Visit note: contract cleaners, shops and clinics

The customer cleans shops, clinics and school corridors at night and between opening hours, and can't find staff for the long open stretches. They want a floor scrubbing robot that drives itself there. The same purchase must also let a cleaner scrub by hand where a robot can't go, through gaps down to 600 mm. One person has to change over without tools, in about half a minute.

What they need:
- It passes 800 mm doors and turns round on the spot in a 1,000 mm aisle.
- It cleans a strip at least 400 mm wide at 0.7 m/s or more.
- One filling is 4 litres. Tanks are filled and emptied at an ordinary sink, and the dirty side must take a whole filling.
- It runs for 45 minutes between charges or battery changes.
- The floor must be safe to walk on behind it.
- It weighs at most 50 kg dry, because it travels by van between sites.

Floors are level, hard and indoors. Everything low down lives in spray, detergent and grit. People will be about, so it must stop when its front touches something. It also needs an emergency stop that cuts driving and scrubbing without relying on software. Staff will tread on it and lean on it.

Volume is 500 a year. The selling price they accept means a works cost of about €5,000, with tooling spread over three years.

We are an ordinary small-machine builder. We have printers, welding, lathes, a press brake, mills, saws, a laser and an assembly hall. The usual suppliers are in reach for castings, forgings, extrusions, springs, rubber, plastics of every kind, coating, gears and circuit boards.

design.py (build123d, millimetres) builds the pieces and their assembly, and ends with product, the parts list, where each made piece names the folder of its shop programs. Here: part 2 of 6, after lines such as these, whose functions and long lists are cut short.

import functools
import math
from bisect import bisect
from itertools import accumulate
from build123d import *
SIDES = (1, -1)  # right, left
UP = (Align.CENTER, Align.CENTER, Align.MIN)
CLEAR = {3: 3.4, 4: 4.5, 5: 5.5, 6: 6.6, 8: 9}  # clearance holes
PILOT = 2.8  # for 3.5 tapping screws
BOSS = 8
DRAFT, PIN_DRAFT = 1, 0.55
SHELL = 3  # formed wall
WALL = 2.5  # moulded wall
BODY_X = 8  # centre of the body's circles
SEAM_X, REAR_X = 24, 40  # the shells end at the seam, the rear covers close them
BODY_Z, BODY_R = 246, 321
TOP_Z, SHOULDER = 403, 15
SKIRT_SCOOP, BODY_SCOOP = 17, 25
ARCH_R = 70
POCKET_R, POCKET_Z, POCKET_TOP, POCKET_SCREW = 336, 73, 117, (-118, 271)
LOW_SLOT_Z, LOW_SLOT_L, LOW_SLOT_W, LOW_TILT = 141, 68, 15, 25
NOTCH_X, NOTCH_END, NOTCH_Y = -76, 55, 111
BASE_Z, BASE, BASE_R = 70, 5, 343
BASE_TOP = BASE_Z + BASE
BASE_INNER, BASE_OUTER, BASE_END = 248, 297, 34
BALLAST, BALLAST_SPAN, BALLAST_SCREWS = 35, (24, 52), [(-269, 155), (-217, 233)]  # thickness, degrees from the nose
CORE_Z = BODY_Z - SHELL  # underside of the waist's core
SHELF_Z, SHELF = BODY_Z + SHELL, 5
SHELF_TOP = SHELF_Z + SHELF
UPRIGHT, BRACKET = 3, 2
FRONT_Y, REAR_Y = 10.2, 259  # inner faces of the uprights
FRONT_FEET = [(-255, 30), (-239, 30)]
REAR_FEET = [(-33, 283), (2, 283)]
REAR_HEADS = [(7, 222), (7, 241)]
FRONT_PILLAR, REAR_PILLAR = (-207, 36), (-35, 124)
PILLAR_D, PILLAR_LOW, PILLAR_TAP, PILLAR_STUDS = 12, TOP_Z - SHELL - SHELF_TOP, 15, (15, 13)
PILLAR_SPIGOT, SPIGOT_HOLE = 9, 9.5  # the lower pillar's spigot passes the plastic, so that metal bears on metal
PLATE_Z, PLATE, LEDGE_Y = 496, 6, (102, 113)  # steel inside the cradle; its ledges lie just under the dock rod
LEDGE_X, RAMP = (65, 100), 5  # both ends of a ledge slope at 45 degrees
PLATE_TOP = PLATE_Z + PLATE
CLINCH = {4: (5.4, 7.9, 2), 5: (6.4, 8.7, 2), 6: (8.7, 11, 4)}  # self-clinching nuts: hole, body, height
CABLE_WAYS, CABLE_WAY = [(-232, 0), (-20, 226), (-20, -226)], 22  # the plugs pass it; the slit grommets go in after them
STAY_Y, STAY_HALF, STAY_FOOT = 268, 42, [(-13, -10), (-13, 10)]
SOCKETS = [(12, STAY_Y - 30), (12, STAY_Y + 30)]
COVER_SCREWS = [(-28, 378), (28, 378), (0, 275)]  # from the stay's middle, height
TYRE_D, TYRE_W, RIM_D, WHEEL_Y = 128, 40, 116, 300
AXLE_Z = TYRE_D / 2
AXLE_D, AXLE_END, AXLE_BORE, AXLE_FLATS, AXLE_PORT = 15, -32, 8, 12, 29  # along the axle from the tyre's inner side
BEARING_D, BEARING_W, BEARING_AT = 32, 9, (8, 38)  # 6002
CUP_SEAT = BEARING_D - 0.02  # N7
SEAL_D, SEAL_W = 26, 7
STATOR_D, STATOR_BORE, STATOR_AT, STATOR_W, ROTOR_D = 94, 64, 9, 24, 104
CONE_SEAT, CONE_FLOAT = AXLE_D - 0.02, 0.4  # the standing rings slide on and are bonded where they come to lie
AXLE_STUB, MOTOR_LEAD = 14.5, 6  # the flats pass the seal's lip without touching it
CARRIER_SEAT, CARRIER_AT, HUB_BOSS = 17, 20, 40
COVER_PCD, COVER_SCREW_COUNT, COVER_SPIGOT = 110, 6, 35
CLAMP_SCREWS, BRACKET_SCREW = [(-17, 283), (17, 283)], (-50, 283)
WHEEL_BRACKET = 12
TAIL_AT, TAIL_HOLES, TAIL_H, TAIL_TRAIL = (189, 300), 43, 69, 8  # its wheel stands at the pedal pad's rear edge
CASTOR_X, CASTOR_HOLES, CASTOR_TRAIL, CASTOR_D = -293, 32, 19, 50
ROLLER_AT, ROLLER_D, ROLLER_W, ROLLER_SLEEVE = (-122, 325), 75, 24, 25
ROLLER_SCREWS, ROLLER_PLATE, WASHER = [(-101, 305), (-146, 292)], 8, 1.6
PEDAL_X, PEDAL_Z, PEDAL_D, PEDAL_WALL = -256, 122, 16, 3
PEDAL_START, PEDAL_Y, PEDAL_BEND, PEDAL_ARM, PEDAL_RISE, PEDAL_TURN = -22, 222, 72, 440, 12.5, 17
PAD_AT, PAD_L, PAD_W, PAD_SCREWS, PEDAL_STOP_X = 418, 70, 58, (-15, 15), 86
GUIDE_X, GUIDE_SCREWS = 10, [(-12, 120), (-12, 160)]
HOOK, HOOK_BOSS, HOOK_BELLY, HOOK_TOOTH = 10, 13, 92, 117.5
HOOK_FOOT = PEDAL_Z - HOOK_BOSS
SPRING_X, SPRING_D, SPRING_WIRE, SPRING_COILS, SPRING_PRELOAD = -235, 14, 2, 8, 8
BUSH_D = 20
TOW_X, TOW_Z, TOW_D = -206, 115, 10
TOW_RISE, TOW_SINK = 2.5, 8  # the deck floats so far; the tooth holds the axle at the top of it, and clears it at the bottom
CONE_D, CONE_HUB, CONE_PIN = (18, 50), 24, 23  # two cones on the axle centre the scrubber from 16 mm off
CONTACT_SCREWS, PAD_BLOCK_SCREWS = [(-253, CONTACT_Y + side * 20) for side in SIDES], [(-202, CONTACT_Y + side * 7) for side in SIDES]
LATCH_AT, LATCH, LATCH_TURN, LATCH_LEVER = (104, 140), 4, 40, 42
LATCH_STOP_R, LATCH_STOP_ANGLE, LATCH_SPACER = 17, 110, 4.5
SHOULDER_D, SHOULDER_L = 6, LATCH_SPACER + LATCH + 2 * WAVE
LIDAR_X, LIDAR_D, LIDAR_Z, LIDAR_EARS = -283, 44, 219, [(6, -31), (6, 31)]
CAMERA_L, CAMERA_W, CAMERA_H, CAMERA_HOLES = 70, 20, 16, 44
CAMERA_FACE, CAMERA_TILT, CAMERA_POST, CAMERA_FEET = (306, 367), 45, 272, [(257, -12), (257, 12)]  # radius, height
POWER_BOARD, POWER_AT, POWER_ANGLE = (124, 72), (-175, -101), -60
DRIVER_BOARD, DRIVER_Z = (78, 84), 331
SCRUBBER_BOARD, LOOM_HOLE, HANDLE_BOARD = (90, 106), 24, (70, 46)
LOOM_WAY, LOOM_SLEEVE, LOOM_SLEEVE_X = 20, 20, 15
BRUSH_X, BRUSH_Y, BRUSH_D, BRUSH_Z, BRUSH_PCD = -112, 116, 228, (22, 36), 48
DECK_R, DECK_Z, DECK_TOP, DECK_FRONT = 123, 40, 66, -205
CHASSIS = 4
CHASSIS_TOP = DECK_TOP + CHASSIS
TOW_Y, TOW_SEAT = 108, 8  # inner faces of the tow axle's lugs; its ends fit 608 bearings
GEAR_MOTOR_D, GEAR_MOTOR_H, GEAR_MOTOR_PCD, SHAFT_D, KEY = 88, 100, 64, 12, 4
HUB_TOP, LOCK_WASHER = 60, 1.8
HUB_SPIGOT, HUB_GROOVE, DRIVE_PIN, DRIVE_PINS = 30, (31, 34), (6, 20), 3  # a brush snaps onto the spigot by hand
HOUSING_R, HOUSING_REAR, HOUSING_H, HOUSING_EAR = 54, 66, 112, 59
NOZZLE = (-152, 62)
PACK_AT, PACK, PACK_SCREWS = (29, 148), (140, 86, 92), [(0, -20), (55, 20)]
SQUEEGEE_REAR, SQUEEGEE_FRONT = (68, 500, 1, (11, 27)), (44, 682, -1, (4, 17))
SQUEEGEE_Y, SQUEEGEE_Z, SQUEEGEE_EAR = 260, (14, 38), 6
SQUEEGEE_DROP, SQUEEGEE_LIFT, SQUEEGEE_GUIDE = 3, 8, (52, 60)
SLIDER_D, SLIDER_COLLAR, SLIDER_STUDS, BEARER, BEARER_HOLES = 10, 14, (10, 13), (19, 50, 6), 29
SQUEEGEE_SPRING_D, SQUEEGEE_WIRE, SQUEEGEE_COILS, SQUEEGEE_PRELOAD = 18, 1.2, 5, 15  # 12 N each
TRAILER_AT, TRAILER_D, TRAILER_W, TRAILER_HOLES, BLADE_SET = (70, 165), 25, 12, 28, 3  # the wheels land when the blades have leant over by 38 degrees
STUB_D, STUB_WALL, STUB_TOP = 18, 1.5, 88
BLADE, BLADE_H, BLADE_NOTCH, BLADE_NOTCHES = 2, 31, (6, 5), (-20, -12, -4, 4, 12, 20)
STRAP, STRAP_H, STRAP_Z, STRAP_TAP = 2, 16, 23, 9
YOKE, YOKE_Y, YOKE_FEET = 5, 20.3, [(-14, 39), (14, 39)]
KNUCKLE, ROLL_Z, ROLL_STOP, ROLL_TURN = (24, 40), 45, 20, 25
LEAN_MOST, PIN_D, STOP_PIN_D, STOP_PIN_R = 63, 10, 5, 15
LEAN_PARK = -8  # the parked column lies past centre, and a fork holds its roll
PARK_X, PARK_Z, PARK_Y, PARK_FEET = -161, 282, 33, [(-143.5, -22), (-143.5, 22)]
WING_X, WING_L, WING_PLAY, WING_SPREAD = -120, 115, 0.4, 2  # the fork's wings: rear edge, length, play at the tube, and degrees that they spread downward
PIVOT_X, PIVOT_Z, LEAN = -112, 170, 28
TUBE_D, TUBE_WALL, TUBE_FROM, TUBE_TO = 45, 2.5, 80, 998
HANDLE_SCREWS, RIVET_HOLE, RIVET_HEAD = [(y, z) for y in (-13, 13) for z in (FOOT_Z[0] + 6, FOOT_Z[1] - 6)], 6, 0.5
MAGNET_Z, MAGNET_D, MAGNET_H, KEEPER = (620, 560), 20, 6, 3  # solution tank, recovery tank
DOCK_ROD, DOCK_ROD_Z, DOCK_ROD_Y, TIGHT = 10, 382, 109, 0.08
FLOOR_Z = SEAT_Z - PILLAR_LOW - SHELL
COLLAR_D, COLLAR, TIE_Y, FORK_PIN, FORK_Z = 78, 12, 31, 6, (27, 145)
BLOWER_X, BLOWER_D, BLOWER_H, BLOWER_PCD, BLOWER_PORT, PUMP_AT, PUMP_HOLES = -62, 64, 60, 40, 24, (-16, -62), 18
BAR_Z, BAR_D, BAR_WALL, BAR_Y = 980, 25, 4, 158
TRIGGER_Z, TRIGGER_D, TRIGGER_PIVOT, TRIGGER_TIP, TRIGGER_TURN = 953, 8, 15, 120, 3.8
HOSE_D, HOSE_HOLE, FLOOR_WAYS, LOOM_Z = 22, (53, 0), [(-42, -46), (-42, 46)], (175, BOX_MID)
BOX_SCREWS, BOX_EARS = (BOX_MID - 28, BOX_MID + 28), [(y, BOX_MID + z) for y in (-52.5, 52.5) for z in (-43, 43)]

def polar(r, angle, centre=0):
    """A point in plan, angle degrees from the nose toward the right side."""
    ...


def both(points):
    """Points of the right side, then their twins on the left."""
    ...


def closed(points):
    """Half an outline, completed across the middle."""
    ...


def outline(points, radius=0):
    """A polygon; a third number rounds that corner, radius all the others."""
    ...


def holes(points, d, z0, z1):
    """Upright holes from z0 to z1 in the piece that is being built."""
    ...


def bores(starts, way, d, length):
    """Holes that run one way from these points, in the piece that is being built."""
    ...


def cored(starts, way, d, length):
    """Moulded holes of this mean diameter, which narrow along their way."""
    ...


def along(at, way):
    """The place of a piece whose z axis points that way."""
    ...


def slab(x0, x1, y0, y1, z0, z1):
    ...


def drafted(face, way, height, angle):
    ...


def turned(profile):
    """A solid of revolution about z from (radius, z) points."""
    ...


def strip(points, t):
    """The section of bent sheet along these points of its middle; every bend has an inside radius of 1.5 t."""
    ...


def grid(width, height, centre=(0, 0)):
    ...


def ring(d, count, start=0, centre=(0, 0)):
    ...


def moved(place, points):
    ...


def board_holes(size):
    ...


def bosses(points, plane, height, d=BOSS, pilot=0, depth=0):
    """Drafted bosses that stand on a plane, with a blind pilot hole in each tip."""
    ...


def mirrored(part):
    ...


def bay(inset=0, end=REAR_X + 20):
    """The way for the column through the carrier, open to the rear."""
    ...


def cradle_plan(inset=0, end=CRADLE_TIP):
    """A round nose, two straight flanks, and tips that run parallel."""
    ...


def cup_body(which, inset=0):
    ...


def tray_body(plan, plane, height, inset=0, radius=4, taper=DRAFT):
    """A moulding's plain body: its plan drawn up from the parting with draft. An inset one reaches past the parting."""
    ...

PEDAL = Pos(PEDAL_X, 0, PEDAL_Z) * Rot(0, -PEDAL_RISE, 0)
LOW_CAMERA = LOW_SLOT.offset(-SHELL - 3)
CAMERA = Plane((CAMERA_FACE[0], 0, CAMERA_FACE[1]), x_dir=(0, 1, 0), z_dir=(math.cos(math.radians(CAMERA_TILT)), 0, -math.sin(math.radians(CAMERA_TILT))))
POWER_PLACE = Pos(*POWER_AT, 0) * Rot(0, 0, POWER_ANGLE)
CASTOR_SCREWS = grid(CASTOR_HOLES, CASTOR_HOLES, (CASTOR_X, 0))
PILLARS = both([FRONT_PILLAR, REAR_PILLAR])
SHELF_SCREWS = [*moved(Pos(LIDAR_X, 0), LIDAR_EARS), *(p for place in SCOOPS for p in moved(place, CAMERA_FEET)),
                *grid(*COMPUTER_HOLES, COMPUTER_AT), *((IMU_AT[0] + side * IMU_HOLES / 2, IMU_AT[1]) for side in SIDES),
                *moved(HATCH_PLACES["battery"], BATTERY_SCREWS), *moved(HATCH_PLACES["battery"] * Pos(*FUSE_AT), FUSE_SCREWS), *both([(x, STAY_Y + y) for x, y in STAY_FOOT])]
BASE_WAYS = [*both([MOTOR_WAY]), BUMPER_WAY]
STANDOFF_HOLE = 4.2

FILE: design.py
# ================================================================ carrier frame

def make_base_plate():
    brush_room = BASE_INNER - BRUSH_Y
    with BuildPart() as plate:
        with BuildSketch(Plane.XY.offset(BASE_Z)):
            Circle(BASE_R)
            add(outline(closed([(-400, 400), (-ARCH_R - 5, 400), (-ARCH_R - 5, BASE_OUTER, 4), (BASE_END, BASE_OUTER, 5)])), mode=Mode.INTERSECT)
            add(outline(closed([(SPRING_X + 16, 12, 4), (SPRING_X + 7, 48, 4), (BRUSH_X - brush_room, 60, 6), (BRUSH_X - brush_room, BASE_INNER, brush_room), (60, BASE_INNER)])), mode=Mode.SUBTRACT)
        extrude(amount=BASE)
        for points, d in ((CASTOR_SCREWS, CLEAR[4] + 0.5), (both(FRONT_FEET + ROLLER_SCREWS), CLEAR[5] + 0.5), (both([*CLAMP_SCREWS, BRACKET_SCREW, *BALLAST_SCREWS]), CLEAR[6]),
                          (both([POCKET_SCREW]), 5), (BASE_WAYS, CABLE_WAY), ([(SPRING_X, 0), *CONTACT_SCREWS], 4)):
            holes(points, d, BASE_Z, BASE_TOP)
    return plate.part


def make_ballast():
    """It hangs under the base plate, in front of a brush, and keeps the nose down."""
    start, end = BALLAST_SPAN
    with BuildPart() as ballast:
        with BuildSketch(Plane.XY.offset(BASE_Z - BALLAST)):
            Circle(BASE_R - 3)
            add(outline([polar(100, start), polar(500, start), polar(500, end), polar(100, end)]), mode=Mode.INTERSECT)
            with Locations((BRUSH_X, BRUSH_Y)):
                Circle(BASE_INNER - BRUSH_Y + 2, mode=Mode.SUBTRACT)
        extrude(amount=BALLAST)
        holes(BALLAST_SCREWS, 6, BASE_Z - BALLAST, BASE_Z)
    return ballast.part


def make_right_front_upright():
    y, toe = FRONT_Y + UPRIGHT / 2, 46
    slot = (TOW_Z - TOW_D / 2 - TOW_SINK, TOW_Z + TOW_D / 2 + TOW_RISE)
    with BuildPart() as upright:
        with BuildSketch(Plane.YZ.offset(-300)):
            add(strip([(toe - 6, BASE_TOP + UPRIGHT / 2), (y, BASE_TOP + UPRIGHT / 2), (y, CORE_Z - UPRIGHT / 2), (toe, CORE_Z - UPRIGHT / 2)], UPRIGHT))
        extrude(amount=150)
        with BuildSketch(Plane.XZ):
            add(outline([(-264, BASE_TOP), (-230, BASE_TOP), (-230, 84, 3), (-190, 90, 3), (-190, slot[0] - 3), (-198, slot[0]), (TOW_X - TOW_D / 2, slot[0], 2),
                         (TOW_X - TOW_D / 2, slot[1], 2), (-198, slot[1]), (-190, slot[1] + 5), (-192, CORE_Z), (-222, CORE_Z), (-222, 222, 10), (-273, 140, 20), (-273, 102, 10), (-264, 90, 5)]))
        extrude(amount=-60, mode=Mode.INTERSECT)
        bores([(PEDAL_X, 0, PEDAL_Z)], (0, 1, 0), BUSH_D, 20)
        holes(FRONT_FEET, CLINCH[5][0], BASE_TOP, BASE_TOP + UPRIGHT)
        holes([FRONT_PILLAR], CLEAR[6], CORE_Z - UPRIGHT, CORE_Z)
    return upright.part


def make_left_front_upright():
    return mirrored(make_right_front_upright())


def make_right_rear_upright():
    y, foot = REAR_Y + UPRIGHT / 2, BASE_TOP + WHEEL_BRACKET
    with BuildPart() as upright:
        with BuildSketch(Plane.YZ.offset(-70)):
            add(strip([(295, foot + UPRIGHT / 2), (y, foot + UPRIGHT / 2), (y, CORE_Z - UPRIGHT / 2), (212, CORE_Z - UPRIGHT / 2)], UPRIGHT))
        extrude(amount=100)
        with BuildSketch(Plane.XZ):
            add(outline([(-60, foot), (SEAM_X - 2, foot), (SEAM_X - 2, CORE_Z), (-8, CORE_Z), (-8, 200, 15), (-60, 115, 15)]))
        extrude(amount=-320, mode=Mode.INTERSECT)
        holes(REAR_FEET, CLEAR[6], foot, foot + UPRIGHT)
        holes(REAR_HEADS, CLINCH[6][0], CORE_Z - UPRIGHT, CORE_Z)
        bores([(x, REAR_Y, z) for x, z in GUIDE_SCREWS], (0, 1, 0), CLINCH[5][0], UPRIGHT)
    return upright.part


def make_left_rear_upright():
    return mirrored(make_right_rear_upright())


def make_shelf():
    with BuildPart() as shelf:
        with BuildSketch(Plane.XY.offset(SHELF_Z)):
            with Locations((BODY_X, 0)):
                Circle(BODY_R - BODY_SCOOP - 7)
            add(outline(closed([(LIDAR_X - 4, 39, 4), (-200, 39)])))  # lidar's seat
            add(outline(closed([(-60, 250), (-25, 298, 6), (SEAM_X - 2, 298, 4)])))  # stays' seats
            add(outline(closed([(SEAM_X - 2, 400), (400, 400)])), mode=Mode.SUBTRACT)
            add(bay(), mode=Mode.SUBTRACT)
            with Locations((LIDAR_X - 20, 0)):
                SlotCenterToCenter(40, LIDAR_D + 2, mode=Mode.SUBTRACT)
        extrude(amount=SHELF)
        for points, d in ((both([FRONT_PILLAR, REAR_PILLAR, *REAR_HEADS]), 7), (CABLE_WAYS, CABLE_WAY), (SHELF_SCREWS, 4), (moved(POWER_PLACE, board_holes(POWER_BOARD)), STANDOFF_HOLE)):
            holes(points, d, SHELF_Z, SHELF_TOP)
    return shelf.part


def make_rear_stay():
    x, top = SEAM_X - BRACKET / 2, TOP_Z - SHELL
    with BuildPart() as stay:
        with BuildSketch(Plane.XZ):
            add(strip([(-21, SHELF_TOP + BRACKET / 2), (x, SHELF_TOP + BRACKET / 2), (x, top - BRACKET / 2), (3, top - BRACKET / 2)], BRACKET))
        extrude(amount=50, both=True)
        with BuildSketch(Plane.YZ):
            half = [(19, SHELF_TOP), (19, SHELF_TOP + 10, 3), (STAY_HALF, SHELF_TOP + 35, 8), (STAY_HALF, top - 14, 3), (STAY_HALF - 4, top - 9, 3), (STAY_HALF - 4, top)]
            add(outline([*half, *[(-p[0], *p[1:]) for p in reversed(half)]]))
        extrude(amount=40, both=True, mode=Mode.INTERSECT)
        holes(STAY_FOOT, CLEAR[4], SHELF_TOP, SHELF_TOP + BRACKET)
        holes([(x, y - STAY_Y) for x, y in SOCKETS], CLINCH[4][0], top - BRACKET, top)
        bores([(SEAM_X, y, z) for y, z in COVER_SCREWS], (-1, 0, 0), CLINCH[4][0], BRACKET)
        bores([(SEAM_X, y, DRIVER_Z + z) for y, z in board_holes(DRIVER_BOARD)], (-1, 0, 0), STANDOFF_HOLE, BRACKET)
    return stay.part


def pillar_profile(length, stud, spigot=0):
    r, neck = PILLAR_D / 2, length + spigot
    step = [(PILLAR_SPIGOT / 2, length), (PILLAR_SPIGOT / 2, neck - 0.3), (PILLAR_SPIGOT / 2 - 0.3, neck)] if spigot else []
    return [(0, 0), (r - 0.5, 0), (r, 0.5), (r, length - 0.5), (r - 0.5, length), *step, (2.25, neck), (2.25, neck + 1.6), (3, neck + 1.6), (3, length + stud - 0.8), (2.2, length + stud), (0, length + stud)]


def pillar(length, stud, spigot=0):
    with BuildPart() as post:
        add(turned(pillar_profile(length, stud, spigot)))
        holes([(0, 0)], 6, 0, PILLAR_TAP)
        holes([(0, 0)], 5, 0, PILLAR_TAP + 4)
        bores([(-PILLAR_D, 0, length / 2)], (1, 0, 0), 4, 2 * PILLAR_D)  # for a tommy bar
    return post.part


def make_lower_pillar():
    return pillar(PILLAR_LOW, PILLAR_STUDS[0], SHELL)


def make_upper_pillar():
    return pillar(PLATE_Z - TOP_Z, PILLAR_STUDS[1])


LATCH_SCREWS = both([LATCH_AT, *ring(2 * LATCH_STOP_R, 1, LATCH_STOP_ANGLE, LATCH_AT)])  # pivot and stop of each latch


def make_cradle_plate():
    inner, outer = LEDGE_Y
    with BuildPart() as plate:
        with BuildSketch(Plane.XY.offset(PLATE_Z)):
            plan, _, knee = cradle_plan(SHELL + 4)
            add(plan.fillet_2d(170, [v for v in plan.vertices() if abs(v.X - knee) < 0.01]))
            add(outline(closed([(-400, 400), (FRONT_PILLAR[0] - 14, 400)])), mode=Mode.SUBTRACT)
            add(outline(closed([(NOTCH_X - 8, 30, 40), (REAR_PILLAR[0] - 6, NOTCH_Y - 16, 60), (30, outer, 60), (LEDGE_X[0], outer), (LEDGE_X[0], inner), (LEDGE_X[1], inner), (LEDGE_X[1], outer),
                                (200, outer)])), mode=Mode.SUBTRACT)
            add(outline(closed([(-188, 22, 10), (-106, 58, 10)])), mode=Mode.SUBTRACT)
        extrude(amount=PLATE)
        with BuildSketch(Plane.XZ):
            for x in LEDGE_X:
                add(outline([(x, PLATE_TOP - RAMP), (x + RAMP, PLATE_TOP), (x - RAMP, PLATE_TOP)]))
        extrude(amount=outer - 1, both=True, mode=Mode.SUBTRACT)
        add([Solid.make_cone(0, RAMP, RAMP, Plane((*p, PLATE_TOP - RAMP))) for p in both([(x, outer - 1) for x in LEDGE_X])], mode=Mode.SUBTRACT)  # the cutter's run-out
        for points, d in ((PILLARS, CLEAR[6]), (LATCH_SCREWS, 5)):
            holes(points, d, PLATE_Z, PLATE_TOP)
    return plate.part


def make_latch_spacer():
    with BuildPart() as spacer:
        Cylinder(SHOULDER_D, LATCH_SPACER, align=UP)
        holes([(0, 0)], SHOULDER_D + 0.2, 0, LATCH_SPACER)
    return spacer.part


def make_tip_latch():
    """A turn button: its finger's edge is an arc about the pivot, so the column's weight can't open it."""
    rod_end = (PIVOT_X + DOCK_ROD_Z * math.sin(math.radians(LEAN)) + DOCK_ROD / 2 - LATCH_AT[0], DOCK_ROD_Y - LATCH_AT[1])
    reach, lever = math.hypot(*rod_end), 64
    with BuildPart() as latch:
        with BuildSketch():
            Circle(reach)
            add(outline([(0, 0), *ring(200, 1, 214), *ring(200, 1, 246)]), mode=Mode.INTERSECT)
            Circle(LATCH_STOP_R - 1)
            with Locations(Rot(0, 0, LATCH_LEVER) * Pos(lever / 2 - 6, 0)):
                SlotOverall(lever + 12, 13)
            with Locations(*[Rot(0, 0, LATCH_LEVER) * Pos(lever - k, 0) for k in (7, 17, 27)]):
                Circle(2, mode=Mode.SUBTRACT)
            travel = Edge.make_circle(LATCH_STOP_R, Plane.XY, LATCH_STOP_ANGLE + 0.5, LATCH_STOP_ANGLE + LATCH_TURN - 0.5)
            SlotArc(travel, SHOULDER_D + 9)
            SlotArc(travel, SHOULDER_D + 0.3, mode=Mode.SUBTRACT)  # its ends stop the latch
            Circle(SHOULDER_D / 2 + 0.1, mode=Mode.SUBTRACT)
        extrude(amount=LATCH / 2, both=True)
    return latch.part


def make_camera_bracket():
    back = CAMERA.offset(-CAMERA_H - BRACKET / 2)
    slope = math.tan(math.radians(90 - CAMERA_TILT))
    x, tip = CAMERA_POST + BRACKET / 2, back.origin + Vector(1, 0, slope).normalized() * 11
    with BuildPart() as bracket:
        with BuildSketch(Plane.XZ):
            add(strip([(CAMERA_FEET[0][0] - 8, SHELF_TOP + BRACKET / 2), (x, SHELF_TOP + BRACKET / 2), (x, tip.Z - (tip.X - x) * slope), (tip.X, tip.Z)], BRACKET))
        extrude(amount=CAMERA_HOLES / 2 + 6, both=True)
        holes(CAMERA_FEET, CLEAR[4], SHELF_TOP, SHELF_TOP + BRACKET)
        bores([back.from_local_coords((side * CAMERA_HOLES / 2, 0, -2)) for side in SIDES], back.z_dir, CLEAR[3], 4)
        bores([back.from_local_coords((0, 0, -2))], back.z_dir, 9, 4)
    return bracket.part


def make_low_camera_bracket():
    back = LOW_CAMERA.offset(-CAMERA_H - UPRIGHT / 2)
    tip, z = back.from_local_coords((CAMERA_HOLES / 2 + 7, 0)), BASE_TOP + UPRIGHT / 2
    with BuildPart() as bracket:
        with BuildSketch(Plane.XZ):
            add(strip([(CASTOR_X + CASTOR_HOLES / 2 + 7, z), (tip.X - (tip.Z - z) * math.tan(math.radians(LOW_TILT)), z), (tip.X, tip.Z)], UPRIGHT))
        extrude(amount=CASTOR_HOLES / 2 + 7, both=True)
        holes(CASTOR_SCREWS, CLINCH[4][0], BASE_TOP, BASE_TOP + UPRIGHT)
        bores([back.from_local_coords((side * CAMERA_HOLES / 2, 0, -2)) for side in SIDES], back.z_dir, CLEAR[3], 4)
        bores([back.from_local_coords((0, 0, -2))], back.z_dir, 9, 4)
    return bracket.part


def make_roller_bracket():
    with BuildPart() as bracket:
        with BuildSketch(Plane.XY.offset(BASE_TOP)):
            with Locations(*ROLLER_SCREWS, ROLLER_AT):
                Circle(9)
            make_hull()
        extrude(amount=ROLLER_PLATE)
        holes(ROLLER_SCREWS, 5, BASE_TOP, BASE_TOP + ROLLER_PLATE)
        holes([ROLLER_AT], 8, BASE_TOP, BASE_TOP + ROLLER_PLATE)
    return bracket.part


# ================================================================ hub motors: z runs outward along the axle from the tyre's inner side

AXLE_TIP = BEARING_AT[1] + BEARING_W - 0.5
AXLE_SHOULDER = BEARING_AT[1] - CONE_FLOAT
AXLE_PROFILE = [(0, AXLE_END), (AXLE_STUB / 2 - 0.5, AXLE_END), (AXLE_STUB / 2, AXLE_END + 0.5), (AXLE_STUB / 2, -2), (CONE_SEAT / 2, -0.5), (CONE_SEAT / 2, BEARING_AT[0] + BEARING_W),
                (9.5, BEARING_AT[0] + BEARING_W), (9.5, CARRIER_AT), (CARRIER_SEAT / 2 + 0.03, CARRIER_AT), (CARRIER_SEAT / 2 + 0.03, AXLE_SHOULDER - 0.4), (CARRIER_SEAT / 2 - 0.4, AXLE_SHOULDER),
                (CONE_SEAT / 2, AXLE_SHOULDER), (CONE_SEAT / 2, AXLE_TIP - 0.5), (CONE_SEAT / 2 - 0.5, AXLE_TIP), (0, AXLE_TIP)]
RIM_PROFILE = [(SEAL_D / 2, 0), (RIM_D / 2 - 0.5, 0), (RIM_D / 2, 0.5), (RIM_D / 2, TYRE_W), (ROTOR_D / 2 + 0.5, TYRE_W), (ROTOR_D / 2, TYRE_W - 0.8), (ROTOR_D / 2, STATOR_AT), (ROTOR_D / 2 - 3, STATOR_AT),
               (ROTOR_D / 2 - 3, 5), (HUB_BOSS / 2, 5), (HUB_BOSS / 2, BEARING_AT[0] + BEARING_W), (CUP_SEAT / 2 + 0.5, BEARING_AT[0] + BEARING_W), (CUP_SEAT / 2, BEARING_AT[0] + BEARING_W - 0.5),
               (CUP_SEAT / 2, BEARING_AT[0]), (SEAL_D / 2, BEARING_AT[0])]
COVER_PROFILE = [(0, 49), (13, 49), (13, BEARING_AT[1] + BEARING_W), (CUP_SEAT / 2, BEARING_AT[1] + BEARING_W), (CUP_SEAT / 2, COVER_SPIGOT + 0.5), (CUP_SEAT / 2 + 0.5, COVER_SPIGOT),
                 (ROTOR_D / 2 - 0.43, COVER_SPIGOT), (ROTOR_D / 2 - 0.03, COVER_SPIGOT + 0.4), (ROTOR_D / 2 - 0.03, 36.4), (50.8, 36.4), (50.8, 38.6), (ROTOR_D / 2 - 0.03, 38.6), (ROTOR_D / 2 - 0.03, TYRE_W),
                 (RIM_D / 2, TYRE_W), (RIM_D / 2, 42.2), (RIM_D / 2 - 0.8, 43), (50, 43), (49, 47), (26, 54), (18, 54), (17, 56), (9, 56), (8.5, 58), (0, 58)]
CARRIER_HOLLOW, CARRIER_FLANGE = STATOR_BORE - 6, STATOR_BORE + 4  # the stator stops on the flange, the encoder's reader against the hollow's wall
CARRIER_PROFILE = [(CARRIER_SEAT / 2 + 0.5, CARRIER_AT), (CARRIER_HOLLOW / 2, CARRIER_AT), (CARRIER_HOLLOW / 2, STATOR_AT - 2), (CARRIER_FLANGE / 2, STATOR_AT - 2), (CARRIER_FLANGE / 2, STATOR_AT),
                   (STATOR_BORE / 2, STATOR_AT), (STATOR_BORE / 2, CARRIER_AT + 7.5), (STATOR_BORE / 2 - 0.5, CARRIER_AT + 8), (CARRIER_SEAT / 2, CARRIER_AT + 8), (CARRIER_SEAT / 2, CARRIER_AT + 0.5)]
COVER_HOLES = ring(COVER_PCD, COVER_SCREW_COUNT)
CARRIER_WAYS, CARRIER_WAY = ring(44, 4, 45), 10  # for the leads


def make_wheel_axle():
    with BuildPart() as axle:
        add(turned(AXLE_PROFILE))
        holes([(0, 0)], AXLE_BORE, AXLE_END, AXLE_PORT + 6)  # way for the motor's lead
        with BuildSketch(Plane.XZ):
            with Locations((0, AXLE_PORT)):
                SlotOverall(12, 5, rotation=90)
        extrude(amount=-12, mode=Mode.SUBTRACT)
        add([slab(-10, 10, y, y + 5, AXLE_END, BASE_OUTER - WHEEL_Y) for y in (AXLE_FLATS / 2, -AXLE_FLATS / 2 - 5)], mode=Mode.SUBTRACT)
    return axle.part


def make_wheel_rim():
    with BuildPart() as rim:
        add(turned(RIM_PROFILE))
        holes(COVER_HOLES, 3, TYRE_W - 7, TYRE_W)
        holes(COVER_HOLES, 2.5, TYRE_W - 10, TYRE_W)
    return rim.part


def make_wheel_cover():
    with BuildPart() as cover:
        add(turned(COVER_PROFILE))
        holes(COVER_HOLES, CLEAR[3], TYRE_W, 44)
    return cover.part


def make_stator_carrier():
    with BuildPart() as carrier:
        add(turned(CARRIER_PROFILE))
        holes(CARRIER_WAYS, CARRIER_WAY, CARRIER_AT, CARRIER_AT + 8)
    return carrier.part


def make_tyre():
    with BuildPart() as tyre:
        add(turned([(RIM_D / 2, 0), (TYRE_D / 2, 0, 4), (TYRE_D / 2, TYRE_W, 4), (RIM_D / 2, TYRE_W)]))
    return tyre.part


def make_axle_clamp():
    low, (x, y) = AXLE_Z - AXLE_FLATS / 2, CLAMP_SCREWS[1]
    with BuildPart() as clamp:
        add(slab(-x - 9, x + 9, y - 13, y + 13, low - 9, BASE_Z - 0.5))
        add(slab(-AXLE_STUB / 2 - 0.05, AXLE_STUB / 2 + 0.05, y - 13, y + 13, low, BASE_Z), mode=Mode.SUBTRACT)
        holes(CLAMP_SCREWS, CLEAR[6], low - 9, BASE_Z)
    return clamp.part


WHEEL_BRACKET_PLAN = [(-62, 266, 5), (42, 266, 12), (PEDAL_STOP_X - 30, PEDAL_Y - 10, 6), (PEDAL_STOP_X, PEDAL_Y - 10, 4), (PEDAL_STOP_X, 262, 12), (TAIL_AT[0] + 31, 269, 5),
                      (TAIL_AT[0] + 31, TAIL_AT[1] + 31, 5), (68, TAIL_AT[1] + 31, 5), (68, BASE_OUTER, 7), (-62, BASE_OUTER, 5)]


def make_wheel_bracket():
    """The pedal comes down on its inner lobe, close to the pad, so that the rod bears a person's weight."""
    with BuildPart() as bracket:
        with BuildSketch(Plane.XY.offset(BASE_TOP)):
            add(outline(WHEEL_BRACKET_PLAN))
        extrude(amount=WHEEL_BRACKET)
        holes([*CLAMP_SCREWS, BRACKET_SCREW, *REAR_FEET, *grid(TAIL_HOLES, TAIL_HOLES, TAIL_AT)], 6, BASE_TOP, BASE_TOP + WHEEL_BRACKET)
    return bracket.part


# ================================================================ dock

def make_pedal_rod():
    with BuildPart() as lever:
        with BuildLine() as path:
            FilletPolyline((0, PEDAL_START), (0, PEDAL_Y), (PEDAL_ARM, PEDAL_Y), radius=PEDAL_BEND)
        with BuildSketch(Plane((0, PEDAL_START, 0), z_dir=(0, 1, 0))):
            Circle(PEDAL_D / 2)
            Circle(PEDAL_D / 2 - PEDAL_WALL, mode=Mode.SUBTRACT)
        sweep(path=path.line)
        holes([(0, 0)], 3, -PEDAL_D, PEDAL_D)
        holes([(PAD_AT + x, PEDAL_Y) for x in PAD_SCREWS], 3.8, -PEDAL_D, PEDAL_D)
    return lever.part


def make_hook():
    """The axle pulls on its tooth below the pivot, which draws it shut; its ramp lets the axle in."""
    tooth, throat, floor = TOW_X + TOW_D / 2 + 0.3, TOW_X - TOW_D / 2 - 2, TOW_Z - TOW_D / 2 - TOW_SINK - 0.5
    with BuildPart() as hook:
        with BuildSketch(Plane.XZ):
            add(outline([(PEDAL_X - HOOK_BOSS, HOOK_FOOT, 12), (SPRING_X + 9, HOOK_FOOT, 3), (SPRING_X + 17, HOOK_BELLY, 5), (tooth + 8, HOOK_BELLY, 10), (tooth + 30, floor - 3, 1.5),
                         (tooth + 30, floor + 1, 1.5), (tooth + 3, HOOK_TOOTH, 2), (tooth, HOOK_TOOTH, 0.5), (tooth, floor, 2), (throat, floor, 2), (throat, TOW_Z + 1, 6),
                         (PEDAL_X + 10, PEDAL_Z + HOOK_BOSS, 12), (PEDAL_X - HOOK_BOSS, PEDAL_Z + HOOK_BOSS, 12)]))
        extrude(amount=HOOK / 2, both=True)
        bores([(PEDAL_X, -HOOK, PEDAL_Z)], (0, 1, 0), PEDAL_D + 0.1, 2 * HOOK)
        bores([(PEDAL * Pos(0, 0, 20)).position], -Plane(PEDAL).z_dir, 3, 50)
        holes([(SPRING_X, 0)], 4, HOOK_FOOT, HOOK_FOOT + 7)
        holes([(SPRING_X, 0)], 3.3, HOOK_FOOT, HOOK_FOOT + 10)
    return hook.part


BUSH_FLANGE = FRONT_Y - HOOK / 2 - 0.2  # it lies between hook and upright, and keeps the bush in
BUSH_PROFILE = [(PEDAL_D / 2 + 0.1, 0), (BUSH_D / 2 + 2, 0), (BUSH_D / 2 + 2, BUSH_FLANGE), (BUSH_D / 2 + 0.04, BUSH_FLANGE), (BUSH_D / 2 + 0.04, 11.5), (BUSH_D / 2 - 0.5, 12), (PEDAL_D / 2 + 0.1, 12)]


def make_pedal_bush():
    with BuildPart() as bush:
        add(turned(BUSH_PROFILE))
    return bush.part


def make_hook_spring():
    with BuildPart() as spring:
        Cylinder(SPRING_D / 2, HOOK_FOOT - BASE_TOP, align=UP)
        holes([(0, 0)], SPRING_D - 2 * SPRING_WIRE, 0, HOOK_FOOT - BASE_TOP)
    return spring.part


def make_pedal_guide():
    """Its slot's top is the pedal's upper stop."""
    reach = GUIDE_X + UPRIGHT - PEDAL_X
    up, down = math.radians(PEDAL_RISE), math.radians(PEDAL_RISE - PEDAL_TURN)
    top = PEDAL_Z + reach * math.tan(up) + PEDAL_D / 2 / math.cos(up)
    low = PEDAL_Z + reach * math.tan(down) - PEDAL_D / 2 / math.cos(down) - 2
    with BuildPart() as guide:
        with BuildSketch(Plane.XY.offset(low - 12)):
            add(strip([(-22, REAR_Y - UPRIGHT / 2), (GUIDE_X + UPRIGHT / 2, REAR_Y - UPRIGHT / 2), (GUIDE_X + UPRIGHT / 2, PEDAL_Y - 12)], UPRIGHT))
        extrude(amount=top - low + 24)
        add(slab(GUIDE_X - 1, GUIDE_X + 9, PEDAL_Y - 20, PEDAL_Y + 10, low, top), mode=Mode.SUBTRACT)
        bores([(x, REAR_Y, z) for x, z in GUIDE_SCREWS], (0, -1, 0), CLEAR[5], UPRIGHT)
    return guide.part


PAD_TOP = 19  # above the rod's axis

def make_pedal_pad():
    under = Plane((0, 0, PAD_TOP - SHELL), x_dir=(1, 0, 0), z_dir=(0, 0, -1))
    with BuildPart() as pad:
        with BuildSketch(Plane.XY.offset(PAD_TOP - SHELL)):
            RectangleRounded(PAD_L, PAD_W, 6)
        extrude(amount=SHELL, taper=5)
        with BuildSketch(Plane.XY.offset(PAD_TOP)):
            with GridLocations(12, 0, 5, 1):
                SlotOverall(PAD_W - 10, 2.6, rotation=90)
        extrude(amount=1.2, taper=20)
        with BuildSketch(under):
            RectangleRounded(PAD_L - 10, PAD_W - 16, 4)
        extrude(amount=PAD_TOP - SHELL + 2, taper=DRAFT)
        with BuildSketch(under.offset(PAD_TOP - SHELL + 2)):
            RectangleRounded(PAD_L - 14, PAD_W - 20, 2)
        extrude(amount=-(PAD_TOP - SHELL + 2), taper=DRAFT, mode=Mode.SUBTRACT)
        bosses([(x, 0) for x in PAD_SCREWS], under, PAD_TOP - SHELL - PEDAL_D / 2, BOSS, PILOT, 9.6)
        with BuildSketch(Plane.YZ):  # saddle for the rod
            Circle(PEDAL_D / 2 + 0.1)
            add(outline([(-PEDAL_D / 2 - 0.1, 0), (PEDAL_D / 2 + 0.1, 0), (PEDAL_D / 2 + 0.3, -4), (-PEDAL_D / 2 - 0.3, -4)]))
        extrude(amount=-PAD_L, mode=Mode.SUBTRACT)
    return pad.part


# ================================================================ scrub deck

BRUSHES = both([(BRUSH_X, BRUSH_Y)])
MOTOR_SCREWS = [p for centre in BRUSHES for p in ring(GEAR_MOTOR_PCD, 4, 45, centre)]
HOUSING_SCREWS = [(x, y + side * HOUSING_EAR) for x, y in BRUSHES for side in SIDES]
YOKE_SCREWS = both([(PIVOT_X + x, y) for x, y in YOKE_FEET])
PACK_HOLES = [(PACK_AT[0] + x, side * PACK_AT[1] + y) for side in SIDES for x, y in PACK_SCREWS]
SLIDERS, TRAILERS = both([SQUEEGEE_GUIDE]), both([TRAILER_AT])
BEARER_SCREWS = [(x, y + side * BEARER_HOLES / 2) for x, y in SLIDERS for side in SIDES]
TRAILER_SCREWS = [(x, y + side * TRAILER_HOLES / 2) for x, y in TRAILERS for side in SIDES]
SUCTION_STUB = ((SQUEEGEE_REAR[0] + SQUEEGEE_FRONT[0]) / 2, 0)
HUB_FLANGE, HUB_RECESS = BRUSH_Z[1] + 8, 17
HUB_PROFILE = [(SHAFT_D / 2 + 0.01, BRUSH_Z[1]), (HUB_RECESS / 2, BRUSH_Z[1]), (HUB_RECESS / 2, BRUSH_Z[0]), (HUB_SPIGOT / 2 - 1, BRUSH_Z[0]), (HUB_SPIGOT / 2, BRUSH_Z[0] + 2),
               (HUB_SPIGOT / 2, HUB_GROOVE[0]), (HUB_SPIGOT / 2 - 0.8, HUB_GROOVE[0]), (HUB_SPIGOT / 2 - 0.8, HUB_GROOVE[1]), (HUB_SPIGOT / 2, HUB_GROOVE[1]), (HUB_SPIGOT / 2, BRUSH_Z[1]),
               (29.5, BRUSH_Z[1]), (30, BRUSH_Z[1] + 0.5), (30, HUB_FLANGE), (14, HUB_FLANGE), (14, HUB_TOP - 0.5), (13.5, HUB_TOP), (SHAFT_D / 2 + 0.5, HUB_TOP), (SHAFT_D / 2 + 0.01, HUB_TOP - 0.5)]
DRIVE_PINS_AT = ring(BRUSH_PCD, DRIVE_PINS, 60)


def scrub_deck_body(inset=0):
    edge = BRUSH_Y + DECK_R
    plan = outline(closed([(DECK_FRONT, 34, 30), (BRUSH_X - DECK_R, 70, 60), (BRUSH_X - DECK_R, edge, DECK_R - 1), (BRUSH_X + DECK_R, edge, DECK_R - 1)]))
    return tray_body(plan, Plane.XY.offset(DECK_Z), DECK_TOP - DECK_Z, inset, 8, 5)


def make_scrub_deck():
    with BuildPart() as deck:
        add(scrub_deck_body())
        add(scrub_deck_body(SHELL), mode=Mode.SUBTRACT)
        for points, d in ((BRUSHES, 34), (MOTOR_SCREWS + YOKE_SCREWS + PARK_FEET, 11), (HOUSING_SCREWS, CLEAR[4]), (both([NOZZLE]), CLEAR[6])):  # the M5 heads pass it, and bear on steel
            holes(points, d, DECK_TOP - SHELL - 1, DECK_TOP)
    return deck.part


def make_deck_chassis():
    y, z = TOW_Y + CHASSIS / 2, DECK_TOP + CHASSIS / 2
    rear, wide = PACK_AT[0] + PACK[0] / 2 + 4, PACK_AT[1] + PACK[1] / 2 + 4
    with BuildPart() as chassis:
        with BuildSketch(Plane.XY.offset(DECK_TOP)):
            add(outline(closed([(TOW_X + 16, 56, 5), (TOW_X - 12, 78, 5), (TOW_X - 12, TOW_Y - 6), (TOW_X + 12, TOW_Y - 6), (TOW_X + 12, TOW_Y - 13, 2), (TOW_X + 18, TOW_Y - 13, 2), (TOW_X + 18, 130, 8),
                                (-150, 186, 30), (-60, wide, 30), (rear, wide, 10), (rear, 104, 10), (74, 80, 10)])))
        extrude(amount=CHASSIS)
        with BuildSketch(Plane.YZ.offset(TOW_X - 12)):  # lugs for the tow axle
            for side in SIDES:
                add(strip([(side * (TOW_Y - 10), z), (side * y, z), (side * y, TOW_Z + 12)], CHASSIS))
        extrude(amount=24)
        with BuildSketch(Plane.XZ):
            with Locations((TOW_X, TOW_Z + 10)):
                SlotCenterToCenter(20, TOW_SEAT + 0.2, rotation=90)
        extrude(amount=150, both=True, mode=Mode.SUBTRACT)
        for points, d in ((BRUSHES, 30.3), (MOTOR_SCREWS + YOKE_SCREWS + PARK_FEET, CLEAR[5]), (HOUSING_SCREWS + PACK_HOLES, CLEAR[4]), (both([NOZZLE]), 6), ([SUCTION_STUB], HOSE_D + 2),
                          (SLIDERS, SLIDER_D + 1), (BEARER_SCREWS + PAD_BLOCK_SCREWS, 4)):
            holes(points, d, DECK_TOP, CHASSIS_TOP)
    return chassis.part


TOW_HALF, TOW_BAR, TOW_THREAD, TOW_NECK = TOW_Y + CHASSIS + ROLLER_SLEEVE + 12, 14, 16, 14.5
TOW_PROFILE = [(TOW_D / 2, TOW_NECK), (TOW_BAR / 2 - 0.5, TOW_NECK), (TOW_BAR / 2, TOW_NECK + 0.5), (TOW_BAR / 2, TOW_Y - 0.3), (TOW_SEAT / 2, TOW_Y - 0.3), (TOW_SEAT / 2, TOW_HALF - 0.8),
               (TOW_SEAT / 2 - 0.8, TOW_HALF), (0, TOW_HALF)]


def make_tow_axle():
    """Its neck runs into the front uprights, which guide it sideways and let it float."""
    with BuildPart() as axle:
        add(turned(closed(TOW_PROFILE)))
        bores([(-TOW_BAR, 0, side * (TOW_NECK + CONE_PIN)) for side in SIDES], (1, 0, 0), 3, 2 * TOW_BAR)
    return axle.part


CONE_L = (CONE_D[1] - CONE_D[0]) / 2
CONE_PROFILE = [(TOW_BAR / 2 + 0.1, 0), (CONE_D[0] / 2, 0), (CONE_D[1] / 2, CONE_L), (CONE_D[1] / 2, CONE_L + 2), (CONE_HUB / 2, CONE_L + 2), (CONE_HUB / 2, CONE_PIN + 5), (TOW_BAR / 2 + 0.1, CONE_PIN + 5)]


def make_dock_cone():
    with BuildPart() as cone:
        add(turned(CONE_PROFILE))
        bores([(-CONE_HUB, 0, CONE_PIN)], (1, 0, 0), 3, 2 * CONE_HUB)
    return cone.part


def make_brush_hub():
    with BuildPart() as hub:
        add(turned(HUB_PROFILE))
        add(slab(0, SHAFT_D / 2 + 1.8, -KEY / 2, KEY / 2, BRUSH_Z[1], HUB_TOP), mode=Mode.SUBTRACT)  # DIN 6885 keyway
        holes(DRIVE_PINS_AT, DRIVE_PIN[0] - 0.02, BRUSH_Z[1], HUB_FLANGE)
    return hub.part


def motor_housing_body(inset=0):
    plan = outline(closed([(-HOUSING_R, HOUSING_R, HOUSING_R - 0.5), (HOUSING_REAR, HOUSING_R, 14)]))
    return tray_body(plan, Plane.XY, HOUSING_H, inset, 9, 1.5)


def make_motor_housing():
    with BuildPart() as housing:
        add(motor_housing_body())
        bosses([(0, side * HOUSING_EAR) for side in SIDES], Plane.XY, 14)
        add(drafted(outline(closed([(-1, HOUSING_EAR - 2), (1, HOUSING_EAR - 2)])), (0, 0, 1), 13, DRAFT))
        add(motor_housing_body(WALL), mode=Mode.SUBTRACT)
        cored([(0, side * HOUSING_EAR, 0) for side in SIDES], (0, 0, 1), PILOT, 12)
        cored([(0, 0, HOUSING_H)], (0, 0, -1), 66, 0.8)  # sunk field of the vents
        with BuildSketch(Plane.XY.offset(HOUSING_H)):  # vents
            for k in range(-3, 4):
                with Locations((8 * k, 0)):
                    SlotOverall(2 * math.sqrt(28 ** 2 - (8 * k) ** 2), 3.5, rotation=90)
            with Locations((HOUSING_REAR - 19, 0)):  # the motor's lead leaves here
                Circle(5)
        extrude(amount=-WALL - 0.5, mode=Mode.SUBTRACT)
    return housing.part


# ================================================================ squeegee

def face_centre(face):
    return face[0] - face[1], 0


def face_angle(face):
    """From the middle to a tip."""
    return math.degrees(math.asin(SQUEEGEE_Y / face[1]))


def on_face(face, angle, out=0):
    """A place at the screws' height, so far off a face of the bar, that looks away from it."""
    return Pos(*face_centre(face), STRAP_Z) * Rot(0, 0, angle) * along((face[1] + face[2] * out, 0, 0), (face[2], 0, 0))


def face_screws(face, out=0):
    return [on_face(face, side * angle, out) for side in SIDES for angle in face[3]]


def squeegee_plan(ears=False):
    with BuildSketch(mode=Mode.PRIVATE) as plan:
        with Locations(face_centre(SQUEEGEE_REAR)):
            Circle(SQUEEGEE_REAR[1])
        if ears:
            with Locations(*[(x + 12, y) for x, y in TRAILERS]):
                RectangleRounded(80, TRAILER_HOLES + 16, 6, align=(Align.MAX, Align.CENTER))
        with Locations(face_centre(SQUEEGEE_FRONT)):
            Circle(SQUEEGEE_FRONT[1], mode=Mode.SUBTRACT)
        Rectangle(400, 2 * SQUEEGEE_Y, mode=Mode.INTERSECT)
        if ears:  # the cutter's radius at their roots
            fillet([v for v in plan.vertices() if abs(math.dist((v.X, v.Y), face_centre(SQUEEGEE_REAR)) - SQUEEGEE_REAR[1]) < 0.01 and 1 < abs(v.Y) < SQUEEGEE_Y - 1], 7)
    return plan.sketch


def make_squeegee_bar():
    """Its flat underside is the roof of the suction chamber. The air comes in by 245 mm2 of notches and tips: 29 m/s and 1.1 kPa at 7 l/s, which lifts water eight times as high as the mouth."""
    low, top = SQUEEGEE_Z
    with BuildPart() as bar:
        with BuildSketch(Plane.XY.offset(low)):
            add(squeegee_plan())
        extrude(amount=top - low)
        with BuildSketch(Plane.XY.offset(top)):
            add(squeegee_plan(ears=True))
        extrude(amount=-SQUEEGEE_EAR)
        holes([SUCTION_STUB], STUB_D + 0.05, low, top)
        holes(SLIDERS, 6, top - SLIDER_STUDS[0] - 2, top)
        holes(SLIDERS, 5, top - SLIDER_STUDS[0] - 5, top)
        holes(TRAILER_SCREWS, 4, low, top)
        for place in (*face_screws(SQUEEGEE_REAR, 1), *face_screws(SQUEEGEE_FRONT, 1)):
            bores([place.position], -Plane(place).z_dir, 4, STRAP_TAP + 1)
            bores([place.position], -Plane(place).z_dir, 3.3, 30)
    return bar.part


def curved_strip(face, out, thickness, z0, z1, notches=()):
    """A strip that lies along a face of the bar, so far off it."""
    centre, half = face_centre(face), face_angle(face)
    inner, outer = sorted(face[1] + face[2] * d for d in (out, out + thickness))
    with BuildPart() as band:
        with BuildSketch(Plane.XY.offset(z0)):
            with Locations(centre):
                Circle(outer)
                Circle(inner, mode=Mode.SUBTRACT)
            add(outline([centre, *ring(1600, 1, -half, centre), *ring(1600, 1, half, centre)]), mode=Mode.INTERSECT)
        extrude(amount=z1 - z0)
        for place in face_screws(face, -1):
            bores([place.position], Plane(place).z_dir, 5, 8)
        for angle in notches:
            add(Pos(*centre) * Rot(0, 0, angle) * slab(inner - 1, outer + 1, -BLADE_NOTCH[0] / 2, BLADE_NOTCH[0] / 2, 0, BLADE_NOTCH[1]), mode=Mode.SUBTRACT)
    return band.part


def make_rear_blade():
    return curved_strip(SQUEEGEE_REAR, 0, BLADE, 0, BLADE_H)


def make_front_blade():
    """Water and air come in through its notches."""
    return curved_strip(SQUEEGEE_FRONT, 0, BLADE, 0, BLADE_H, BLADE_NOTCHES)


def make_rear_strap():
    return curved_strip(SQUEEGEE_REAR, BLADE, STRAP, BLADE_H - STRAP_H, BLADE_H)


def make_front_strap():
    return curved_strip(SQUEEGEE_FRONT, BLADE, STRAP, BLADE_H - STRAP_H, BLADE_H)


def make_suction_stub():
    with BuildPart() as stub:
        add(tube(STUB_D, STUB_WALL, SQUEEGEE_Z[0], STUB_TOP))
    return stub.part


SLIDER_Z = (SQUEEGEE_Z[1], DECK_TOP - SQUEEGEE_LIFT, CHASSIS_TOP + BEARER[1] + SQUEEGEE_DROP)  # foot, collar's top, shoulder
SLIDER_ENDS = (SLIDER_Z[0] - SLIDER_STUDS[0], SLIDER_Z[2] + SLIDER_STUDS[1])
SLIDER_PROFILE = [(0, SLIDER_ENDS[0]), (2.2, SLIDER_ENDS[0]), (3, SLIDER_ENDS[0] + 0.8), (3, SLIDER_Z[0] - 1.6), (2.25, SLIDER_Z[0] - 1.6), (2.25, SLIDER_Z[0]), (SLIDER_COLLAR / 2, SLIDER_Z[0]),
                  (SLIDER_COLLAR / 2, SLIDER_Z[1]), (SLIDER_D / 2 - 0.04, SLIDER_Z[1]), (SLIDER_D / 2 - 0.04, SLIDER_Z[2] - 0.5), (SLIDER_D / 2 - 0.54, SLIDER_Z[2]), (2.25, SLIDER_Z[2]),
                  (2.25, SLIDER_Z[2] + 1.6), (3, SLIDER_Z[2] + 1.6), (3, SLIDER_ENDS[1] - 0.8), (2.2, SLIDER_ENDS[1]), (0, SLIDER_ENDS[1])]


def make_squeegee_rod():
    """Its collar and a knurled nut are the stops; with both nuts off, the squeegee drops out."""
    with BuildPart() as slider:
        add(turned(SLIDER_PROFILE))
        bores([(-SLIDER_COLLAR, 0, sum(SLIDER_Z[:2]) / 2)], (1, 0, 0), 4, 2 * SLIDER_COLLAR)  # for a tommy bar
    return slider.part


def make_squeegee_spring():
    with BuildPart() as spring:
        add(tube(SQUEEGEE_SPRING_D, SQUEEGEE_WIRE, 0, DECK_TOP - SQUEEGEE_Z[1]))
    return spring.part


# ================================================================ column joint

LEAN_MID, LEAN_HALF = (LEAN_MOST + LEAN_PARK) / 2, (LEAN_MOST - LEAN_PARK) / 2


def make_yoke_cheek():
    y, top = YOKE_Y + YOKE / 2, 22
    with BuildPart() as cheek:
        with BuildSketch(Plane.YZ):
            add(strip([(49, CHASSIS_TOP + YOKE / 2), (y, CHASSIS_TOP + YOKE / 2), (y, PIVOT_Z + top)], YOKE))
        extrude(amount=top, both=True)
        with BuildSketch(Plane.XZ):
            with Locations((0, PIVOT_Z)):
                Circle(top)
                Rectangle(2 * top, PIVOT_Z, align=(Align.CENTER, Align.MAX))
                Circle(PIN_D / 2 + 0.05, mode=Mode.SUBTRACT)
            travel = Edge.make_circle(STOP_PIN_R, Plane((0, PIVOT_Z, 0)), 270 - LEAN_HALF + 0.5, 270 + LEAN_HALF - 0.5)
            SlotArc(travel, STOP_PIN_D + 0.3, mode=Mode.SUBTRACT)  # its ends stop the lean
        extrude(amount=-60, mode=Mode.INTERSECT)
        holes(YOKE_FEET, 5, CHASSIS_TOP, CHASSIS_TOP + YOKE)
    return cheek.part


def make_park_fork():
    """A channel: its wings flank the parked tube at the top and the yoke's cheeks below, so that a push from the side goes back into the yoke."""
    z, neck = CHASSIS_TOP + YOKE / 2, WING_L + YOKE
    wing = Pos(PARK_X, TUBE_D / 2 + WING_PLAY + YOKE / 2, PARK_Z) * Rot(WING_SPREAD, 0, 0)
    with BuildPart() as fork:
        with BuildSketch(Plane.XZ):
            add(strip([(PIVOT_X - 23, z), (PARK_X, z), (PARK_X, PARK_Z - WING_L - YOKE / 2)], YOKE))
        extrude(amount=-PARK_Y)
        with BuildSketch(Plane(wing)):
            add(strip([(WING_X - PARK_X, 0), (0, 0), (0, -PARK_Y)], YOKE))
        extrude(amount=-neck)
        with BuildSketch(Plane(wing * Plane.YZ.location)):  # bend relief
            with Locations((0, -neck)):
                SlotOverall(6 * YOKE, 2 * YOKE)
        extrude(amount=WING_X - PARK_X, both=True, mode=Mode.SUBTRACT)
        fillet(fork.edges().group_by(Axis.X)[-1].group_by(SortBy.LENGTH)[0], YOKE)  # the round tube leads itself in over these corners
        split(bisect_by=Plane.XZ, keep=Keep.BOTTOM)
        mirror(about=Plane.XZ)
        holes(PARK_FEET, 5, CHASSIS_TOP, CHASSIS_TOP + YOKE)
    return fork.part


STOP_PIN_AT = (STOP_PIN_R * math.sin(math.radians(LEAN_MID)), -STOP_PIN_R * math.cos(math.radians(LEAN_MID)))
ROOF = (ROLL_STOP * math.sin(math.radians(ROLL_TURN)), ROLL_Z + ROLL_STOP * math.cos(math.radians(ROLL_TURN)))
EAVES = (KNUCKLE[1] / 2, ROOF[1] - (KNUCKLE[1] / 2 - ROOF[0]) * math.tan(math.radians(ROLL_TURN)))
KNUCKLE_PLAN = [(EAVES[0], -20), EAVES, ROOF, (-ROOF[0], ROOF[1]), (-EAVES[0], EAVES[1]), (-EAVES[0], -20)]  # the roof's slopes stop the roll


def make_knuckle():
    with BuildPart() as knuckle:
        with BuildSketch(Plane.YZ):
            add(outline(KNUCKLE_PLAN))
        extrude(amount=KNUCKLE[0] / 2, both=True)
        bores([(0, -30, 0)], (0, 1, 0), PIN_D - 0.02, 60)
        bores([(STOP_PIN_AT[0], -30, STOP_PIN_AT[1])], (0, 1, 0), STOP_PIN_D - 0.02, 60)
        bores([(-30, 0, ROLL_Z)], (1, 0, 0), PIN_D + 0.06, 60)
    return knuckle.part


TUBE_BORE = TUBE_D - 2 * TUBE_WALL
PIN_Z = FLOOR_Z - COLLAR / 2
FORK_PROFILE = [(0, FORK_Z[0]), (TUBE_D / 2 - 1, FORK_Z[0]), (TUBE_D / 2, FORK_Z[0] + 1), (TUBE_D / 2, TUBE_FROM), (TUBE_BORE / 2 - 0.1, TUBE_FROM), (TUBE_BORE / 2 - 0.1, FORK_Z[1] - 1),
                (TUBE_BORE / 2 - 1.1, FORK_Z[1]), (0, FORK_Z[1])]
FORK_GAP = KNUCKLE[0] + 0.4


def make_column_fork():
    with BuildPart() as fork:
        add(turned(FORK_PROFILE))
        add(slab(-FORK_GAP / 2, FORK_GAP / 2, -30, 30, 0, ROLL_Z + ROLL_STOP), mode=Mode.SUBTRACT)
        bores([(-30, 0, ROLL_Z)], (1, 0, 0), PIN_D - 0.02, 60)
        bores([(-30, 0, PIN_Z)], (1, 0, 0), FORK_PIN - 0.02, 60)
    return fork.part


# ================================================================ column

TRIGGER_PINS = [(side * TRIGGER_PIVOT, TRIGGER_Z) for side in SIDES]
TUBE_NUTS = [(-1, MAGNET_Z[0]), *((1, z) for z in (MAGNET_Z[1], *BOX_SCREWS))]  # rivet nuts: front or back, height
# start, way, diameter, length
TUBE_HOLES = [((-30, 0, PIN_Z), (1, 0, 0), FORK_PIN + 0.2, 60), ((-30, 0, LOOM_Z[0]), (1, 0, 0), LOOM_HOLE, 20), ((30, 0, LOOM_Z[1]), (-1, 0, 0), LOOM_HOLE, 20),
              ((0, -30, DOCK_ROD_Z), (0, 1, 0), DOCK_ROD - TIGHT, 60), ((0, -30, TRIGGER_Z), (0, 1, 0), TRIGGER_D + 3, 60), ((0, -30, BAR_Z), (0, 1, 0), BAR_D + 0.2, 60),
              ((30, 0, BAR_Z), (-1, 0, 0), 4, 60), *(((30, y, z), (-1, 0, 0), 3, 60) for y, z in TRIGGER_PINS), *(((30 * way, 0, z), (-way, 0, 0), RIVET_HOLE, 20) for way, z in TUBE_NUTS)]


def tube(d, wall, z0, z1):
    with BuildPart(mode=Mode.PRIVATE) as length:
        with BuildSketch(Plane.XY.offset(z0)):
            Circle(d / 2)
            Circle(d / 2 - wall, mode=Mode.SUBTRACT)
        extrude(amount=z1 - z0)
    return length.part


def make_column_tube():
    with BuildPart() as column:
        add(tube(TUBE_D, TUBE_WALL, TUBE_FROM, TUBE_TO))
        for start, way, d, length in TUBE_HOLES:
            bores([start], way, d, length)
    return column.part


COLLAR_PROFILE = [(TUBE_D / 2 + 0.1, FLOOR_Z - COLLAR), (COLLAR_D / 2 - 0.5, FLOOR_Z - COLLAR), (COLLAR_D / 2, FLOOR_Z - COLLAR + 0.5), (COLLAR_D / 2, FLOOR_Z), (TUBE_D / 2 + 0.1, FLOOR_Z)]
TIES = both([(0, TIE_Y)])
BLOWER_SCREWS = ring(BLOWER_PCD, 3, 180, (BLOWER_X, 0))
PUMP_SCREWS = [(PUMP_AT[0] + side * PUMP_HOLES / 2, PUMP_AT[1]) for side in SIDES]


def make_column_collar():
    with BuildPart() as collar:
        add(turned(COLLAR_PROFILE))
        holes(TIES, 6, FLOOR_Z - COLLAR, FLOOR_Z)
        bores([(-50, 0, PIN_Z)], (1, 0, 0), FORK_PIN + 0.1, 100)
    return collar.part


def make_suction_housing():
    with BuildPart() as housing:
        add(cup_body("suction"))
        add(cup_body("suction", WALL), mode=Mode.SUBTRACT)
        bosses(TIES, Plane.XY.offset(FLOOR_Z + WALL), SHELL - WALL, 14)  # as high as the pillars' spigots
        for points, d in (([(0, 0)], TUBE_D + 0.6), (TIES, SPIGOT_HOLE), ([HOSE_HOLE], HOSE_D + 3), (FLOOR_WAYS, LOOM_WAY)):
            holes(points, d, FLOOR_Z, FLOOR_Z + WALL + 1)
        with BuildSketch(Plane.XY.offset(FLOOR_Z)):  # the suction air leaves here
            with Locations((-73, 0)):
                with GridLocations(0, 7, 1, 7):
                    SlotOverall(18, 4)
        extrude(amount=WALL + 1, mode=Mode.SUBTRACT)
    return housing.part
